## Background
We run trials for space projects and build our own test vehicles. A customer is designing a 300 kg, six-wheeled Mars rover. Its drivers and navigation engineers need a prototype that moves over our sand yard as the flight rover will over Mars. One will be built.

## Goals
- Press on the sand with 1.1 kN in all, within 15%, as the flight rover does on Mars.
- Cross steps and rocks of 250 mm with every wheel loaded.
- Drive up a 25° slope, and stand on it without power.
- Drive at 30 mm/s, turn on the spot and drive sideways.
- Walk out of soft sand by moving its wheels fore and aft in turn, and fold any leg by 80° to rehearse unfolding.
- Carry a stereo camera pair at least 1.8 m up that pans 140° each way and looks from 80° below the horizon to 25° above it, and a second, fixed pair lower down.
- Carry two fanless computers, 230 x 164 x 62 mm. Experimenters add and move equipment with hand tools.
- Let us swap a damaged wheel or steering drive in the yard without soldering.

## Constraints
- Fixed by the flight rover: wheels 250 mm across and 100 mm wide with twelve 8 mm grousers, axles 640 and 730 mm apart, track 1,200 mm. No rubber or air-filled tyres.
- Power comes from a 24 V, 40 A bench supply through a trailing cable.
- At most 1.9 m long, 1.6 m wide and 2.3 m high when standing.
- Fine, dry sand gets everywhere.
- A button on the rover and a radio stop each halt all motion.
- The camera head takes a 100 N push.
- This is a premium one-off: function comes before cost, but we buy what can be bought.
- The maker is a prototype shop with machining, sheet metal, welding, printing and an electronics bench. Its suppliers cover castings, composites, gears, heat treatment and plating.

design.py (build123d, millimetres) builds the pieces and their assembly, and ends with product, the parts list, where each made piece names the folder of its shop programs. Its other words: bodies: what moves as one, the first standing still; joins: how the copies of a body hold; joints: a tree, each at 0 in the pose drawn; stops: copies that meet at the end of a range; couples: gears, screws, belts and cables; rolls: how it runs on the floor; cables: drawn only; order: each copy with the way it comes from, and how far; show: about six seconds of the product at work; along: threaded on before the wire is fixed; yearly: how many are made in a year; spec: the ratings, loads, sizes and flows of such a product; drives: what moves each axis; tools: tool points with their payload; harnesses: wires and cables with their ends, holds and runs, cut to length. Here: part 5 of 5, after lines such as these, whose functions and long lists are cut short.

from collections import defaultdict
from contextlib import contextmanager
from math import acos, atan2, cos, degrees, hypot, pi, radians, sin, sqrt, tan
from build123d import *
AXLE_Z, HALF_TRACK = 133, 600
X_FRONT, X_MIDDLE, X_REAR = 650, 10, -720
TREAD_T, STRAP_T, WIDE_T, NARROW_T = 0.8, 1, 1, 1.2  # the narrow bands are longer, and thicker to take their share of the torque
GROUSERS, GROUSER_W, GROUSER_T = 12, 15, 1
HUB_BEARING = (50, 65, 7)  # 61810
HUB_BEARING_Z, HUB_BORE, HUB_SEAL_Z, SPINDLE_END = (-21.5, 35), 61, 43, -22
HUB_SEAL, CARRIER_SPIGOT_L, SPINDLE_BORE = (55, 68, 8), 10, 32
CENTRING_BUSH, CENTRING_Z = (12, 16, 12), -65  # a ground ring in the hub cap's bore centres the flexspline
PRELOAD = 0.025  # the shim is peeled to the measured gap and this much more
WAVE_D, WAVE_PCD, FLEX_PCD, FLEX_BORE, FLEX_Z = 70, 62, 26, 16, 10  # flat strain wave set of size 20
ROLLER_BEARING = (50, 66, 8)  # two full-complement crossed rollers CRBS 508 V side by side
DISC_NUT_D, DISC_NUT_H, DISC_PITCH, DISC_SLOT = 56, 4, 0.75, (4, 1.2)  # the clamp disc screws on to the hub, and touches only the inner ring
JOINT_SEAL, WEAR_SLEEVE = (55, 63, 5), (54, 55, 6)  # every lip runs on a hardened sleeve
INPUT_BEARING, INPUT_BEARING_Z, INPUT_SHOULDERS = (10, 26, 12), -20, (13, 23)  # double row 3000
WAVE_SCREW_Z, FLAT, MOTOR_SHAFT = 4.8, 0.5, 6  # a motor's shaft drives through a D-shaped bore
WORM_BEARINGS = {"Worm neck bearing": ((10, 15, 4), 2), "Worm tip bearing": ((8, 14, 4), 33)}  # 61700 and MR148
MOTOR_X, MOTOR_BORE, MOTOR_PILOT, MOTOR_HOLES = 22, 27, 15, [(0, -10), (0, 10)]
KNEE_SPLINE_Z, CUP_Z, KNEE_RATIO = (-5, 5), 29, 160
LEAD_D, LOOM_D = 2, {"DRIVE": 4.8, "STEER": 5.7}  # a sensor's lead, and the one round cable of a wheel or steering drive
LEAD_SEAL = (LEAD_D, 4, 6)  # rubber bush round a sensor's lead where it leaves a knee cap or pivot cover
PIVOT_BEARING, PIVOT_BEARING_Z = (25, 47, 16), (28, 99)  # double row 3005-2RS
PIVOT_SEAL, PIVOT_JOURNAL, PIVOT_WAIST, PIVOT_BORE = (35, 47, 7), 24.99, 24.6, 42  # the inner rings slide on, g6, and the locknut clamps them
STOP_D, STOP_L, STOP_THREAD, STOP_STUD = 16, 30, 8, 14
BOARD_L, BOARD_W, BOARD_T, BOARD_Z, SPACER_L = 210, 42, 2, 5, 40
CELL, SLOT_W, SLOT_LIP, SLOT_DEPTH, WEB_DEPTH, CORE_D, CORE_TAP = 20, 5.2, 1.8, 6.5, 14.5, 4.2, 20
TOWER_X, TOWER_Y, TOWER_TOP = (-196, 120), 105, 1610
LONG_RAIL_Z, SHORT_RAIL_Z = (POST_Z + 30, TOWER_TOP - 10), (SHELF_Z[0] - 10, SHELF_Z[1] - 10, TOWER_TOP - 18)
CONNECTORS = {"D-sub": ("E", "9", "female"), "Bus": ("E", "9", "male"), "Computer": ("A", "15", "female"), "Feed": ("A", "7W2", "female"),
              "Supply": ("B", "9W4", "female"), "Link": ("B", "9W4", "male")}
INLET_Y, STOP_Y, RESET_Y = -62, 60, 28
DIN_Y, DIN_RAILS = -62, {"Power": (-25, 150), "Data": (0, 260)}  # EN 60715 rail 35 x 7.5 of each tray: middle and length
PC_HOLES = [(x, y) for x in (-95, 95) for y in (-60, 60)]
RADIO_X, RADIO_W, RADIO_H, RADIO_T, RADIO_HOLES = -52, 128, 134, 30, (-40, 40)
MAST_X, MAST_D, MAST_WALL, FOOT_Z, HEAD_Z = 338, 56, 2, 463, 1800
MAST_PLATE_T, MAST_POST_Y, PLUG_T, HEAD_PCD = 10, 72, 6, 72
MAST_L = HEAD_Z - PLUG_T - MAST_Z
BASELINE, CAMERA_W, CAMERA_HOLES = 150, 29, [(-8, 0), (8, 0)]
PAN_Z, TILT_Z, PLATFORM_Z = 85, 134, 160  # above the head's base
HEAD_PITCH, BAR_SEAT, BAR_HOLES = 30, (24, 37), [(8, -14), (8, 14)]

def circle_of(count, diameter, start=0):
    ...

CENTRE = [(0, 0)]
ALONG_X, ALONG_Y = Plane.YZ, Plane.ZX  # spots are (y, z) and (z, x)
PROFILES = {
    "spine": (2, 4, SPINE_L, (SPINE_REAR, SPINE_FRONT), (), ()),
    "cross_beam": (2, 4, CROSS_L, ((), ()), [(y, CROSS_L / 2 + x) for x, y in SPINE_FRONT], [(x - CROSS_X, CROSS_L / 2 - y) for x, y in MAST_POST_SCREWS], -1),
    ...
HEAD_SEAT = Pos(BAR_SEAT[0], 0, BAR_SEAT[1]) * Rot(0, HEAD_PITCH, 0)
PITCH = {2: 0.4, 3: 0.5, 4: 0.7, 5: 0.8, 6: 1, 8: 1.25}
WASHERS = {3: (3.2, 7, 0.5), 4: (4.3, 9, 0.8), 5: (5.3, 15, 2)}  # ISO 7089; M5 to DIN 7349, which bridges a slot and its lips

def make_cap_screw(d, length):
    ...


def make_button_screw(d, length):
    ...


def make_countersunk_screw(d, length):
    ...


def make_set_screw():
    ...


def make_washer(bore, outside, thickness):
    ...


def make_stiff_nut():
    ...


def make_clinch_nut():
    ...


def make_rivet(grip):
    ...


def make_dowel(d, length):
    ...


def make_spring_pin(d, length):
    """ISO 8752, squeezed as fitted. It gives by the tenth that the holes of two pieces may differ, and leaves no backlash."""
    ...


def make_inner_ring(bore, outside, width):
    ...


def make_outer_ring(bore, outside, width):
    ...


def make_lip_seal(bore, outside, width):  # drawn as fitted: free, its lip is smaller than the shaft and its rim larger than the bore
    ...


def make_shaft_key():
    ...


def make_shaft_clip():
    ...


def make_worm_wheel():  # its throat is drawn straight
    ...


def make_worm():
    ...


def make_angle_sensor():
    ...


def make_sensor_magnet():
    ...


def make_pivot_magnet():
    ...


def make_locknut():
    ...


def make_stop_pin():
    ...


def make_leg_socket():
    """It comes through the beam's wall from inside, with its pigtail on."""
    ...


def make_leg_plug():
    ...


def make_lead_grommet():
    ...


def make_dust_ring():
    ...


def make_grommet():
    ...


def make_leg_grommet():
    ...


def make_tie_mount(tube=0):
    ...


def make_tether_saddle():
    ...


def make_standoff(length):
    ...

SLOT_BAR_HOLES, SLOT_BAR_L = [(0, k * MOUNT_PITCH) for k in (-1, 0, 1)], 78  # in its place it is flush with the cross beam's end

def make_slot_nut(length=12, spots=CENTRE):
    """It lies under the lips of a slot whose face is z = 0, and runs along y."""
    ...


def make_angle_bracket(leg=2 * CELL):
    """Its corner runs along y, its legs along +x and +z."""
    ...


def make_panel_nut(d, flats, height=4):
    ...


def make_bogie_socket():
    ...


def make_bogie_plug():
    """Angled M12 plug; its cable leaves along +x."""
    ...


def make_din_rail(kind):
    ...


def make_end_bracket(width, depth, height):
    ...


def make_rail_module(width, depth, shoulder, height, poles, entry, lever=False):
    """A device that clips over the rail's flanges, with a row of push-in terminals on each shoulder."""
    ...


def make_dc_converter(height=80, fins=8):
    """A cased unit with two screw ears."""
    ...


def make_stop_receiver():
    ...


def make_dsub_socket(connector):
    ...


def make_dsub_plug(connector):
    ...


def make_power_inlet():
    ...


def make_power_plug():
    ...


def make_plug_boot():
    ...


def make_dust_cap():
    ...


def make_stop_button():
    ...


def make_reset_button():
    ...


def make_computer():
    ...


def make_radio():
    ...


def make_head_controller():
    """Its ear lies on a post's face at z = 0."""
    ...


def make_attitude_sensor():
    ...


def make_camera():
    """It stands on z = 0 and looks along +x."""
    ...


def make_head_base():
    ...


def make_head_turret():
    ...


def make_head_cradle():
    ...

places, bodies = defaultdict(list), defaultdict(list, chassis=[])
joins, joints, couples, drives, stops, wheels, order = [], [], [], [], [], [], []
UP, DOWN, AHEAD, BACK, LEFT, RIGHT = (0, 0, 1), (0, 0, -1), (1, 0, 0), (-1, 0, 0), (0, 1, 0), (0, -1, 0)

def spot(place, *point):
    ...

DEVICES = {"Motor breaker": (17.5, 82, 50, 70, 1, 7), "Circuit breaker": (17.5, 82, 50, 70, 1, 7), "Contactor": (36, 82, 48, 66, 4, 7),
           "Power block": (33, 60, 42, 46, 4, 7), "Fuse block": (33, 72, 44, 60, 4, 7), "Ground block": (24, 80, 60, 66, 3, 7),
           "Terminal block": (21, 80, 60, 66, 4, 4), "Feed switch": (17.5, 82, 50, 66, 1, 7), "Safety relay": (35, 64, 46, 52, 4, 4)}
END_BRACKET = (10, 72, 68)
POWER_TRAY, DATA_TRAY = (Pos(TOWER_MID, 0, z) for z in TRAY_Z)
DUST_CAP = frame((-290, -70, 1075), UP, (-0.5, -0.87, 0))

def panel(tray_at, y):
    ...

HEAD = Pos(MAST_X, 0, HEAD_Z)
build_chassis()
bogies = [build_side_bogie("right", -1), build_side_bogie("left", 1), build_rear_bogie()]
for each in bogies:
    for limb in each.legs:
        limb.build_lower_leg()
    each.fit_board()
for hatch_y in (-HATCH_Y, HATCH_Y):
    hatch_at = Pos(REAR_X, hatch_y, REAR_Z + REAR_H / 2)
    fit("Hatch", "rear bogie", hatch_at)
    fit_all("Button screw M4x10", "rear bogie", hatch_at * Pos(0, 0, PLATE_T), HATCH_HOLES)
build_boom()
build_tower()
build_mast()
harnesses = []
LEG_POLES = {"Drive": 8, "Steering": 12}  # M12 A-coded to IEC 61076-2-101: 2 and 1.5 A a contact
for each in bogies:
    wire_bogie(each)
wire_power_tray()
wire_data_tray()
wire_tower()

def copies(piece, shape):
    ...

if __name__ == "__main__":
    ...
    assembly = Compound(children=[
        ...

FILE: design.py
        *copies("Worm wheel", make_worm_wheel()),  # Worm wheel
        *copies("Worm", make_worm()),  # Worm
        *copies("Shaft key", make_shaft_key()),  # Shaft key
        *copies("Shaft clip", make_shaft_clip()),  # Shaft clip
        *copies("Worm neck bearing inner ring", make_inner_ring(*WORM_BEARINGS["Worm neck bearing"][0])),  # Worm neck bearing inner ring
        *copies("Worm neck bearing outer ring", make_outer_ring(*WORM_BEARINGS["Worm neck bearing"][0])),  # Worm neck bearing outer ring
        *copies("Worm tip bearing inner ring", make_inner_ring(*WORM_BEARINGS["Worm tip bearing"][0])),  # Worm tip bearing inner ring
        *copies("Worm tip bearing outer ring", make_outer_ring(*WORM_BEARINGS["Worm tip bearing"][0])),  # Worm tip bearing outer ring
        *copies("Hub bearing inner ring", make_inner_ring(*HUB_BEARING)),  # Hub bearing inner ring
        *copies("Hub bearing outer ring", make_outer_ring(*HUB_BEARING)),  # Hub bearing outer ring
        *copies("Roller bearing inner ring", make_inner_ring(*ROLLER_BEARING)),  # Roller bearing inner ring
        *copies("Roller bearing outer ring", make_outer_ring(*ROLLER_BEARING)),  # Roller bearing outer ring
        *copies("Input bearing inner ring", make_inner_ring(*INPUT_BEARING)),  # Input bearing inner ring
        *copies("Input bearing outer ring", make_outer_ring(*INPUT_BEARING)),  # Input bearing outer ring
        *copies("Pivot bearing inner ring", make_inner_ring(*PIVOT_BEARING)),  # Pivot bearing inner ring
        *copies("Pivot bearing outer ring", make_outer_ring(*PIVOT_BEARING)),  # Pivot bearing outer ring
        *copies("Centring bush", make_washer(*CENTRING_BUSH)),  # Centring bush
        *copies("Wear sleeve", make_washer(*WEAR_SLEEVE)),  # Wear sleeve

        *copies("Hub seal", make_lip_seal(*HUB_SEAL)),  # Hub seal
        *copies("Joint seal", make_lip_seal(*JOINT_SEAL)),  # Joint seal
        *copies("Pivot seal", make_lip_seal(*PIVOT_SEAL)),  # Pivot seal
        *copies("Dust ring", make_dust_ring()),  # Dust ring
        *copies("Angle sensor", make_angle_sensor()),  # Angle sensor
        *copies("Sensor magnet", make_sensor_magnet()),  # Sensor magnet
        *copies("Pivot magnet", make_pivot_magnet()),  # Pivot magnet
        *copies("Locknut", make_locknut()),  # Locknut
        *copies("Stop pin", make_stop_pin()),  # Stop pin
        *copies("Drive socket", make_leg_socket()),  # Drive socket
        *copies("Drive plug", make_leg_plug()),  # Drive plug
        *copies("Steering socket", make_leg_socket()),  # Steering socket
        *copies("Steering plug", make_leg_plug()),  # Steering plug
        *copies("Lead grommet", make_lead_grommet()),  # Lead grommet
        *copies("Grommet", make_grommet()),  # Grommet
        *copies("Leg grommet", make_leg_grommet()),  # Leg grommet
        *copies("Lead seal", make_washer(*LEAD_SEAL)),  # Lead seal
        *copies("Cable bush", make_washer(LOOM_D["DRIVE"], 9, 8)),  # Cable bush
        *copies("Tether saddle", make_tether_saddle()),  # Tether saddle
        *copies("Tie saddle", make_tie_mount(MAST_D)),  # Tie saddle
        *copies("Tie mount", make_tie_mount()),  # Tie mount
        *copies("Standoff M3x5", make_standoff(BOARD_Z)),  # Standoff M3x5
        *copies("Standoff M3x40", make_standoff(SPACER_L)),  # Standoff M3x40
        *copies("Slot nut M5", make_slot_nut()),  # Slot nut M5
        *copies("Slot bar M5", make_slot_nut(SLOT_BAR_L, SLOT_BAR_HOLES)),  # Slot bar M5
        *copies("Preload shim", make_washer(HUB_BEARING[0] + 0.1, 54.5, HUB_BEARING_Z[0] - SPINDLE_END + PRELOAD)),  # Preload shim
        *copies("Stiff nut M5", make_stiff_nut()),  # Stiff nut M5
        *copies("Thin nut M3", make_panel_nut(3, 5.5, 1.5)),  # Thin nut M3
        *copies("Clinch nut M4", make_clinch_nut()),  # Clinch nut M4
        *copies("Washer M3", make_washer(*WASHERS[3])),  # Washer M3
        *copies("Washer M4", make_washer(*WASHERS[4])),  # Washer M4
        *copies("Washer M5", make_washer(*WASHERS[5])),  # Washer M5
        *copies("Corner bracket", make_angle_bracket()),  # Corner bracket
        *copies("Bogie socket", make_bogie_socket()),  # Bogie socket
        *copies("Bogie plug", make_bogie_plug()),  # Bogie plug
        *copies("Socket nut", make_panel_nut(12, 15)),  # Socket nut
        *copies("Inlet nut", make_panel_nut(27, 32)),  # Inlet nut
        *copies("Button nut", make_panel_nut(22, 27)),  # Button nut
        *copies("Reset nut", make_panel_nut(16, 19)),  # Reset nut
        *copies("Power rail", make_din_rail("Power")),  # Power rail
        *copies("Data rail", make_din_rail("Data")),  # Data rail
        *copies("End bracket", make_end_bracket(*END_BRACKET)),  # End bracket
        *copies("Motor breaker", make_rail_module(*DEVICES["Motor breaker"], lever=True)),  # Motor breaker
        *copies("Circuit breaker", make_rail_module(*DEVICES["Circuit breaker"], lever=True)),  # Circuit breaker
        *copies("Contactor", make_rail_module(*DEVICES["Contactor"])),  # Contactor
        *copies("Power block", make_rail_module(*DEVICES["Power block"])),  # Power block
        *copies("Terminal block", make_rail_module(*DEVICES["Terminal block"])),  # Terminal block
        *copies("Fuse block", make_rail_module(*DEVICES["Fuse block"])),  # Fuse block
        *copies("Ground block", make_rail_module(*DEVICES["Ground block"])),  # Ground block
        *copies("Feed switch", make_rail_module(*DEVICES["Feed switch"], lever=True)),  # Feed switch
        *copies("Safety relay", make_rail_module(*DEVICES["Safety relay"])),  # Safety relay
        *copies("DC converter", make_dc_converter()),  # DC converter
        *copies("Stop receiver", make_stop_receiver()),  # Stop receiver
        *copies("D-sub socket", make_dsub_socket("D-sub")),  # D-sub socket
        *copies("D-sub plug", make_dsub_plug("D-sub")),  # D-sub plug
        *copies("Bus socket", make_dsub_socket("Bus")),  # Bus socket
        *copies("Bus plug", make_dsub_plug("Bus")),  # Bus plug
        *copies("Computer socket", make_dsub_socket("Computer")),  # Computer socket
        *copies("Computer plug", make_dsub_plug("Computer")),  # Computer plug
        *copies("Feed socket", make_dsub_socket("Feed")),  # Feed socket
        *copies("Feed plug", make_dsub_plug("Feed")),  # Feed plug
        *copies("Supply socket", make_dsub_socket("Supply")),  # Supply socket
        *copies("Supply plug", make_dsub_plug("Supply")),  # Supply plug
        *copies("Link socket", make_dsub_socket("Link")),  # Link socket
        *copies("Link plug", make_dsub_plug("Link")),  # Link plug
        *copies("Power inlet", make_power_inlet()),  # Power inlet
        *copies("Power plug", make_power_plug()),  # Power plug
        *copies("Plug boot", make_plug_boot()),  # Plug boot
        *copies("Dust cap", make_dust_cap()),  # Dust cap
        *copies("Stop button", make_stop_button()),  # Stop button
        *copies("Reset button", make_reset_button()),  # Reset button
        *copies("Computer", make_computer()),  # Computer
        *copies("Radio", make_radio()),  # Radio
        *copies("Head controller", make_head_controller()),  # Head controller
        *copies("Attitude sensor", make_attitude_sensor()),  # Attitude sensor
        *copies("Camera", make_camera()),  # Camera
        *copies("Head base", make_head_base()),  # Head base
        *copies("Head turret", make_head_turret()),  # Head turret
        *copies("Head cradle", make_head_cradle()),  # Head cradle
        *copies("Band rivet", make_rivet(2.9)),  # Band rivet
        *copies("Narrow band rivet", make_rivet(3.1)),  # Narrow band rivet
        *copies("Grouser rivet", make_rivet(TREAD_T + GROUSER_T)),  # Grouser rivet
        *copies("Seam rivet", make_rivet(TREAD_T + STRAP_T)),  # Seam rivet
        *copies("Spring pin 4x10", make_spring_pin(4, 10)),  # Spring pin 4x10
        *copies("Spring pin 5x12", make_spring_pin(5, 12)),  # Spring pin 5x12
        *copies("Spring pin 6x12", make_spring_pin(6, 12)),  # Spring pin 6x12
        *copies("Dowel 5x16", make_dowel(5, 16)),  # Dowel 5x16
        *copies("Dowel 6x20", make_dowel(6, 20)),  # Dowel 6x20
        *copies("Button screw M3x8", make_button_screw(3, 8)),  # Button screw M3x8
        *copies("Button screw M4x10", make_button_screw(4, 10)),  # Button screw M4x10
        *copies("Button screw M4x6", make_button_screw(4, 6)),  # Button screw M4x6
        *copies("Button screw M5x10", make_button_screw(5, 10)),  # Button screw M5x10
        *copies("Button screw M5x12", make_button_screw(5, 12)),  # Button screw M5x12
        *copies("Button screw M5x10 black", make_button_screw(5, 10)),  # Button screw M5x10 black
        *copies("Button screw M5x12 black", make_button_screw(5, 12)),  # Button screw M5x12 black
        *copies("Button screw M5x16 black", make_button_screw(5, 16)),  # Button screw M5x16 black
        *copies("Button screw M5x30", make_button_screw(5, 30)),  # Button screw M5x30
        *copies("Button screw M5x35", make_button_screw(5, 35)),  # Button screw M5x35
        *copies("Button screw M5x8", make_button_screw(5, 8)),  # Button screw M5x8
        *copies("Button screw M6x20", make_button_screw(6, 20)),  # Button screw M6x20
        *copies("Cap screw M2x6", make_cap_screw(2, 6)),  # Cap screw M2x6
        *copies("Cap screw M3x12", make_cap_screw(3, 12)),  # Cap screw M3x12
        *copies("Cap screw M3x45", make_cap_screw(3, 45)),  # Cap screw M3x45
        *copies("Cap screw M3x8", make_cap_screw(3, 8)),  # Cap screw M3x8
        *copies("Cap screw M4x10", make_cap_screw(4, 10)),  # Cap screw M4x10
        *copies("Cap screw M4x12", make_cap_screw(4, 12)),  # Cap screw M4x12
        *copies("Cap screw M4x14", make_cap_screw(4, 14)),  # Cap screw M4x14
        *copies("Cap screw M4x20", make_cap_screw(4, 20)),  # Cap screw M4x20
        *copies("Cap screw M4x25", make_cap_screw(4, 25)),  # Cap screw M4x25
        *copies("Cap screw M4x70", make_cap_screw(4, 70)),  # Cap screw M4x70
        *copies("Cap screw M5x16", make_cap_screw(5, 16)),  # Cap screw M5x16
        *copies("Cap screw M5x20", make_cap_screw(5, 20)),  # Cap screw M5x20
        *copies("Cap screw M5x25", make_cap_screw(5, 25)),  # Cap screw M5x25
        *copies("Cap screw M5x30", make_cap_screw(5, 30)),  # Cap screw M5x30
        *copies("Cap screw M5x40", make_cap_screw(5, 40)),  # Cap screw M5x40
        *copies("Cap screw M5x50", make_cap_screw(5, 50)),  # Cap screw M5x50
        *copies("Cap screw M5x55", make_cap_screw(5, 55)),  # Cap screw M5x55
        *copies("Cap screw M5x90", make_cap_screw(5, 90)),  # Cap screw M5x90
        *copies("Cap screw M5x100", make_cap_screw(5, 100)),  # Cap screw M5x100
        *copies("Cap screw M6x16", make_cap_screw(6, 16)),  # Cap screw M6x16
        *copies("Cap screw M6x20", make_cap_screw(6, 20)),  # Cap screw M6x20
        *copies("Cap screw M6x25", make_cap_screw(6, 25)),  # Cap screw M6x25
        *copies("Countersunk screw M3x8", make_countersunk_screw(3, 8)),  # Countersunk screw M3x8
        *copies("Countersunk screw M5x20", make_countersunk_screw(5, 20)),  # Countersunk screw M5x20
        *copies("Set screw M3x4", make_set_screw()),  # Set screw M3x4
    ])


# ---------------------------------------------------------------- the product

def made(material, finish, *names, **more):
    return {name: {"folder": name.lower().replace(" ", "_"), "material": material, "finish": finish, **more} for name in names}


def bought(name, finish, grams, threads=(), **more):
    return {"bought": name, "finish": finish, "grams": grams, **({"threads": list(threads)} if threads else {}), **more}


def thread(d, z0, z1, spots=CENTRE, on=Plane.XY, pitch=None, male=False):
    return [{"male": male, "d": d, "pitch": pitch or PITCH[d], "from": spot(on.location, u, v, z0), "to": spot(on.location, u, v, z1)} for u, v in spots]


def disc_thread(z, male=False):
    return thread(ROLLER_BEARING[0], z, z + DISC_NUT_H, pitch=DISC_PITCH, male=male)


def bearing(piece, name, grams):
    return {f"{piece} inner ring": bought(name, "steel", round(0.4 * grams)), f"{piece} outer ring": bought(name, "steel", round(0.6 * grams))}


def gearmotor(kind, name, grams):
    name = f"DC gear motor 24 V 20 W, 26 mm, planetary {name}"
    return {f"{kind} gearmotor": bought(name, "black paint", grams, thread(3, 0, -6, MOTOR_HOLES)), f"{kind} motor shaft": bought(name, "steel", 6)}


def steered(angles):
    return {f"{leg.tag} steering": angle for leg, angle in zip(LEGS, angles)}


def stepped(*swung):
    return {f"{leg.tag} knee": 20 * leg.hand * (leg in swung) for leg in LEGS}


LEGS = [leg for each in bogies for leg in each.legs]
POINT_TURN = [leg.side * round(degrees(atan2(leg.wheel_at.position.X - X_MIDDLE, HALF_TRACK))) for leg in LEGS]
CAP_CORD = {"d": 2, "finish": "black rubber", "through": [["chassis", spot(panel(POWER_TRAY, INLET_Y), -13, 0, 72), [-0.3, 0, -1]], ["chassis", spot(DUST_CAP, 24, 0, 8), DOWN]]}
# Crossed wire ropes stiffen the tower's sides from the upper shelf to the top; their eyes lie under the screws of the short rails and are not drawn
STAYS = [{"d": 1.5, "finish": "steel", "through": [["chassis", [x, side * (TOWER_Y + CELL / 2 + 3), z], [xs[1] - xs[0], 0, SHORT_RAIL_Z[2] - SHORT_RAIL_Z[1]]]
                                                    for x, z in zip(xs, SHORT_RAIL_Z[1:])]}
         for side in (-1, 1) for xs in (TOWER_X, TOWER_X[::-1])]
STANDARDS = {"Cap": "ISO4762", "Button": "ISO7380", "Countersunk": "ISO10642", "Set": "ISO4026"}
# Class 12.9, the button screw 10.9: their grip carries the peak torque
GEAR_SCREWS = ["Button screw M6x20", *(f"Cap screw M{size}" for size in ("3x12", "4x14", "4x20", "4x25", "4x70", "5x100", "6x16", "6x20", "6x25"))]
WAVE_SET, KNEE_SET = "flat strain wave reducer set, size 20, 100:1", "high-torque cup strain wave reducer set, size 25, 160:1"
WORM_SET = "worm and worm wheel pair, module 1, 4 starts and 36 teeth, right-handed"
PAN_TILT, TETHER_PLUG = "pan-tilt servo unit 12 V 13 W with motor and encoder on each axis", "round power plug 40 A, 2 poles"
BRIGHT, BLACK, STAINLESS, BLUE = "aluminium", "black anodised", "stainless steel", "#17477e paint"

product = {
    "name": "ExoMars breadboard rover",
    "yearly": 1,
    "pieces": {
        **made("stainless steel 304", STAINLESS, "Grouser", "Bearing retainer", "Sensor rod", "Knee sensor rod"),
        **made("stainless spring steel 301", STAINLESS, "Tread", "Seam strap", "Narrow band", "Wide band"),
        **made("stainless steel 303", STAINLESS, "Input shaft", "Knee input shaft"),
        **made("stainless steel 420", STAINLESS, "Pivot collar"),
        **made("alloy steel 42CrMo4", "zinc steel", "Pivot shaft"),  # as sold, quenched and tempered to 30 HRC
        **made("alloy steel 42CrMo4", "blackened steel", "Clamp disc", threads=disc_thread(0)),
        **made("aluminium 7075-T6", BRIGHT, "Output hub", threads=disc_thread(FLEX_Z, male=True)),
        **made("aluminium 7075-T6", BRIGHT, "Knee output hub", threads=disc_thread(CUP_Z, male=True)),
        **made("aluminium 7075-T6", BRIGHT, "Wheel spindle", "Gear carrier", "Pivot spacer"),
        **made("aluminium 6061-T6", BRIGHT, "Wheel hub", "Hub cap", "Hub lid", "Seating plate", "Stop disc", "Leg bracket",
               "Left steering housing", "Right steering housing", "Left knee housing", "Right knee housing", "Motor lid", "Seal ring",
               "Knee gear ring", "Knee seal ring", "Steering cap", "Knee cap", "Knee arm", "Side beam", "Beam cap", "Pivot pad", "Rear stop pad",
               "Rear beam", "Left rear arm", "Right rear arm", "Beam end plate", "Hatch", "Side pivot housing", "Rear pivot housing",
               "Rear pivot bracket", "Pivot cover", "Sensor plate", "Mast plate", "Clamp saddle", "Clamp cap"),
        **made("aluminium 6061-T6", BLACK, "Gear ring", "Mast foot", "Mast plug", "Left tower bracket", "Right tower bracket"),
        **made("aluminium 6063-T6", BRIGHT, *(name.replace("_", " ").capitalize() for name in PROFILES)),
        **made("aluminium 5052-H32", BRIGHT, "Board cover", "Cover end", "Power tray", "Data tray", "Low camera bar"),
        **made("aluminium 5052-H32", BLACK, "Shelf"),
        **made("acetal (POM)", "black plastic", "Chafe plate", "Tower chock"),
        **made("foam", "black rubber", "Cover gasket"),
        **made("PA12", "white plastic", "Head camera bar"),
        **made("FR4", "green plastic", "Drive board"),
        **gearmotor("Drive", "25:1, with encoder and power-off brake", 255),
        **gearmotor("Steering", "4.4:1, with encoder", 180),
        **gearmotor("Knee", "12:1, with encoder and power-off brake", 255),
        "Circular spline": bought(WAVE_SET, "steel", 70),
        "Flexspline": bought(WAVE_SET, "steel", 25),
        "Joint wave generator": bought(WAVE_SET, "steel", 55),
        "Drive wave generator": bought(WAVE_SET, "steel", 50),  # the wheels' sets come with an Oldham coupling
        "Oldham hub": bought(WAVE_SET, "steel", 10, thread(3, 7, MOTOR_SHAFT / 2, [(0, WAVE_SCREW_Z)], ALONG_X)),
        "Knee circular spline": bought(KNEE_SET, "steel", 200),
        "Knee flexspline": bought(KNEE_SET, "steel", 55),
        "Knee wave generator": bought(KNEE_SET, "steel", 165),
        "Worm wheel": bought(WORM_SET, "bronze", 62),
        "Worm": bought(WORM_SET, "steel", 19),
        "Shaft key": bought("parallel key DIN 6885 A 3 x 3 x 10", "steel", 0.7, material="steel"),
        "Shaft clip": {"bought": "DIN6799 8"},
        **bearing("Worm neck bearing", "ball bearing 61700-2Z, 10 x 15 x 4", 2),
        **bearing("Worm tip bearing", "ball bearing MR148-2Z, 8 x 14 x 4", 2),
        **bearing("Hub bearing", "thin-section ball bearing 61810-2RS", 52),
        **bearing("Roller bearing", "full-complement crossed roller bearing CRBS 508 V, paired for width", 90),
        **bearing("Input bearing", "double-row ball bearing 3000-2RS", 30),
        **bearing("Pivot bearing", "double-row ball bearing 3005-2RS", 105),
        "Centring bush": bought("hardened and ground ring IR 12 x 16 x 12", "steel", 8, material="steel"),
        "Wear sleeve": bought("hardened stainless wear sleeve for lip seals, 54 x 55 x 6, plunge ground", STAINLESS, 4, material="stainless steel"),
        "Hub seal": bought("lip seal 55 x 68 x 8", "black rubber", 16, material="rubber NBR"),
        "Joint seal": bought("lip seal 55 x 63 x 5", "black rubber", 7, material="rubber NBR"),
        "Pivot seal": bought("lip seal 35 x 47 x 7", "black rubber", 10, material="rubber NBR"),
        "Dust ring": bought("V-ring seal for an 88 mm shaft", "black rubber", 8, material="rubber NBR"),
        "Angle sensor": bought("absolute magnetic angle sensor 3.3 V, analogue, with leads", "black plastic", 3),
        "Sensor magnet": bought("diametral magnet, 4 mm, in a holder for a 3 mm shaft", "steel", 0.2),
        "Pivot magnet": bought("diametral magnet 6 x 3", "nickel", 0.6),
        "Locknut": bought("self-locking bearing nut M25 x 1.5", "steel", 28, thread(25, 0, 7, pitch=1.5)),
        "Stop pin": bought("urethane-coated stop pin 16 x 30, stud M8 of class 8.8", "black plastic", 46, thread(STOP_THREAD, 0, -STOP_STUD, male=True),
                           material="steel"),
        **{f"{kind} socket": bought(f"M12 panel socket for rear mounting, {poles} poles, with leads", "nickel", 12, thread(12, 0, 13, pitch=1, male=True))
           for kind, poles in LEG_POLES.items()},
        **{f"{kind} plug": bought(f"M12 straight plug, {poles} poles", "nickel", 20, thread(12, 5, 13, pitch=1)) for kind, poles in LEG_POLES.items()},
        # Grommets and bushes are drawn as fitted: free, their bores are smaller than their cables
        "Lead grommet": bought("push-in sealing grommet for a 5 mm hole and a 2 mm cable", "black rubber", 1, material="rubber EPDM"),
        "Lead seal": bought("single-wire seal for a 4 mm cavity and a 2 mm cable", "black rubber", 0.1, material="silicone"),
        "Grommet": bought("push-in sealing grommet IP67 for a 10 mm hole and a 5 to 6 mm cable", "black rubber", 1, material="rubber EPDM"),
        "Leg grommet": bought("open push-in grommet for an 18 mm hole", "black rubber", 1, material="rubber EPDM"),
        "Cable bush": bought("cable sealing bush 9 x 8 for a 4 to 5 mm cable", "black rubber", 1, material="rubber EPDM"),
        "Tether saddle": bought("screw-on cable tie saddle, M5", BRIGHT, 4, material="aluminium"),
        "Tie saddle": bought("adhesive cable tie mount for tubes", "black plastic", 1, material="ABS"),
        "Tie mount": bought("adhesive cable tie mount 18 x 18", "white plastic", 1, material="ABS"),
        **{f"Standoff M3x{length}": bought(f"hexagon spacer M3 x {length}, male-female", "nickel", grams,
                                           thread(3, 0, -5, male=True) + thread(3, length, length - deep))
           for length, deep, grams in ((BOARD_Z, 4, 1), (SPACER_L, 8, 7))},
        "Slot nut M5": bought("T-slot nut M5, slot 5", "zinc steel", 2, thread(5, -SLOT_LIP, -5.6)),
        "Slot bar M5": bought("T-slot bar 78 long with three M5, slot 5", "zinc steel", 18, thread(5, -SLOT_LIP, -5.6, SLOT_BAR_HOLES)),
        # The gap is 0.5 to 0.9 with the rings' tolerances and play; the shim is drawn as peeled
        "Preload shim": bought("laminated shim 50 x 54.5 x 1, peeled in steps of 0.025", "steel", 1),
        "Stiff nut M5": {"bought": "ISO7040 M5"},
        "Thin nut M3": {"bought": "ISO4035 M3"},
        "Clinch nut M4": {"bought": "CLINCH M4"},
        **{f"Washer M{d}": {"bought": f"ISO7089 M{d}"} for d in (3, 4)},
        "Washer M5": bought("heavy washer DIN 7349, 5.3 x 15 x 2", STAINLESS, 2.4, material="stainless steel"),
        "Corner bracket": bought("profile angle bracket 40 x 40 x 40, plain", BRIGHT, 60),
        "Bogie socket": bought("M12 panel socket, L-coded, 5 poles, 16 A", "nickel", 14, thread(12, 0, -8, pitch=1, male=True) + thread(12, 3, 13, pitch=1, male=True)),
        "Bogie plug": bought("M12 angled plug, L-coded, 5 poles, 16 A", "nickel", 30, thread(12, 4, 13, pitch=1)),
        "Socket nut": bought("panel nut M12 x 1", "nickel", 3, thread(12, 0, 4, pitch=1)),
        "Inlet nut": bought("panel nut M27 x 1.5", "black plastic", 3, thread(27, 0, 4, pitch=1.5)),
        "Button nut": bought("panel nut M22 x 1", "black plastic", 2, thread(22, 0, 4, pitch=1)),
        "Reset nut": bought("panel nut M16 x 1", "nickel", 3, thread(16, 0, 4, pitch=1)),
        **{f"{kind} rail": bought(f"DIN rail 35 x 7.5 x {length}", "zinc steel", round(length / 3)) for kind, (_, length) in DIN_RAILS.items()},
        "Mast tube": bought(f"roll-wrapped carbon fibre tube {MAST_D} x {MAST_D - 2 * MAST_WALL}, cut to {MAST_L}", "black plastic", 700, material="carbon fibre"),
        "End bracket": bought("snap-on end bracket for high terminal blocks, for DIN rail", "white plastic", 15, material="PA6"),
        "Motor breaker": bought("DC circuit breaker 32 A for DIN rail", "white plastic", 120, material="PA6"),
        "Circuit breaker": bought("DC circuit breaker 10 A for DIN rail", "white plastic", 120, material="PA6"),
        "Contactor": bought("DC contactor 40 A, two poles and a mirror contact, coil 24 V with diode, for DIN rail", "white plastic", 260, material="PA6"),
        "Power block": bought("push-in terminal block, 4 ways with bridges, 41 A, for DIN rail", "light grey plastic", 70, material="PA6"),
        "Terminal block": bought("high push-in terminal block, 4 ways with bridges, 24 A, for DIN rail", "dark grey plastic", 55, material="PA6"),
        "Fuse block": bought("fuse terminal block, 4 ways with a 41 A bridge, fuses 3 x 12 A and 5 A, for DIN rail", "light grey plastic", 90, material="PA6"),
        "Ground block": bought("high push-in terminal block, 3 ways with bridges, 41 A, for DIN rail", "#22305e plastic", 65, material="PA6"),
        "Feed switch": bought("DC isolator 16 A, one pole, for DIN rail", "light grey plastic", 70, material="PA6"),
        "Safety relay": bought("safety relay 24 V with manual reset and feedback loop, for DIN rail", "white plastic", 160, material="PA6"),
        "DC converter": bought("DC converter 24 V to 12 V 150 W, common ground, with heat sink and four 5 A output fuses", "black paint", 750),
        "Stop receiver": bought("remote stop receiver and watchdog 24 V 2 W", "black plastic", 110),
        **{f"{name} socket": bought(f"D-sub {layout} panel socket, {gender}", "nickel", dict(E=8, A=14, B=24)[size]) for name, (size, layout, gender) in CONNECTORS.items()},
        **{f"{name} plug": bought(f"D-sub {layout} plug with hood, for a {gender} socket", "black plastic", dict(E=25, A=35, B=50)[size])
           for name, (size, layout, gender) in CONNECTORS.items()},
        "Power inlet": bought("round power inlet 40 A, 2 poles", "black plastic", 35,
                              thread(27, 0, -18, pitch=1.5, male=True) + thread(30, 4, 16, pitch=2, male=True)),
        "Power plug": bought(TETHER_PLUG, "#2a5fc4 plastic", 45, thread(30, 5, 16, pitch=2)),
        "Plug boot": bought(TETHER_PLUG, "black plastic", 25),
        "Dust cap": bought("dust cap of the power plug, on its cord", "#2a5fc4 plastic", 18),
        "Stop button": bought("emergency stop button 22 mm, latching, 24 V 3 A", "red plastic", 40, thread(22, 0, -30, pitch=1, male=True)),
        "Reset button": bought("push button 16 mm, momentary, 24 V 1 A", "#2a5fc4 plastic", 12, thread(16, 0, -22, pitch=1, male=True)),
        "Computer": bought("fanless computer 12 V 45 W with CAN", "#2b2b2d paint", 3200, thread(4, 0, 9, PC_HOLES)),
        "Radio": bought("wireless router and switch 12 V 6 W", "black plastic", 320, thread(5, 0, -13, [(0, x) for x in RADIO_HOLES], ALONG_Y)),
        "Head controller": bought("pan-tilt controller, USB", "grey paint", 280),
        "Attitude sensor": bought("inertial unit with sun sensor, USB", "dark grey paint", 90),
        "Camera": bought("USB 3 camera 29 mm with C-mount lens", "black paint", 140, thread(3, 0, 6, CAMERA_HOLES)),
        "Head base": bought(PAN_TILT, BLUE, 800, thread(4, 0, 9, circle_of(4, HEAD_PCD, 45))),
        "Head turret": bought(PAN_TILT, BLUE, 400),
        "Head cradle": bought(PAN_TILT, BLUE, 150, thread(4, PLATFORM_Z, PLATFORM_Z - 6, BAR_HOLES)),
        "Band rivet": {"bought": "RIVET 3x2.9"},
        "Narrow band rivet": {"bought": "RIVET 3x3.1"},
        "Grouser rivet": {"bought": "RIVET 3x1.8"},
        "Seam rivet": {"bought": "RIVET 3x1.8"},
        **{f"Spring pin {size}": bought(f"slotted spring pin ISO 8752 {size}", "blackened steel", grams, material="spring steel")
           for size, grams in (("4x10", 0.6), ("5x12", 1.1), ("6x12", 1.6))},
        "Dowel 5x16": {"bought": "ISO2338 5x16"},
        "Dowel 6x20": bought("through-hardened dowel pin ISO 8734 A, 6 m6 x 20", "steel", 4.4, material="hardened steel"),
        # Every screw, set screw, clamp disc and stop pin that has no stiff nut goes in with medium thread locker
        **{name: {"bought": f"{STANDARDS[name.split()[0]]} {name.split()[2]}", "finish": "blackened steel" if name in GEAR_SCREWS or "black" in name else STAINLESS}
           for name in sorted(places) if " screw " in name},
    },
    "bodies": dict(bodies),
    "joins": joins,
    "joints": joints,
    "stops": stops,
    "couples": couples,
    "drives": drives,
    "rolls": {"along": [1, 0, 0], "wheels": wheels},
    "tools": [{"on": "Head camera bar-1", "at": spot(HEAD * Pos(0, 0, PLATFORM_Z) * HEAD_SEAT), "payload_kg": 2.3}],  # 2.7 kg with cameras and bar
    "harnesses": harnesses,
    "cables": [CAP_CORD, *STAYS],
    "order": order,
    "show": [{"move": {"pan": -80, "tilt": 22}, "seconds": 0.7},
             {"move": {"pan": 80, "tilt": -18, "roll": 350}, "seconds": 1.6},
             {"move": {"pan": 0, "tilt": 0, **steered(POINT_TURN)}, "seconds": 0.8},
             {"move": steered([60] * 6), "seconds": 0.8},
             {"move": steered([0] * 6), "seconds": 0.5},
             {"move": {"roll": 400, **stepped(LEGS[0], LEGS[3], LEGS[4])}, "seconds": 0.5},
             {"move": {"roll": 430, **stepped()}, "seconds": 0.4},
             {"move": {"roll": 470, **stepped(LEGS[1], LEGS[2], LEGS[5])}, "seconds": 0.5},
             {"move": {"roll": 500, **stepped()}, "seconds": 0.4}],
    "spec": {"size": [1640, 1380, 2020], "grams": 100000, "volts": 24},  # the mass is an estimate: a third of the flight rover's
}
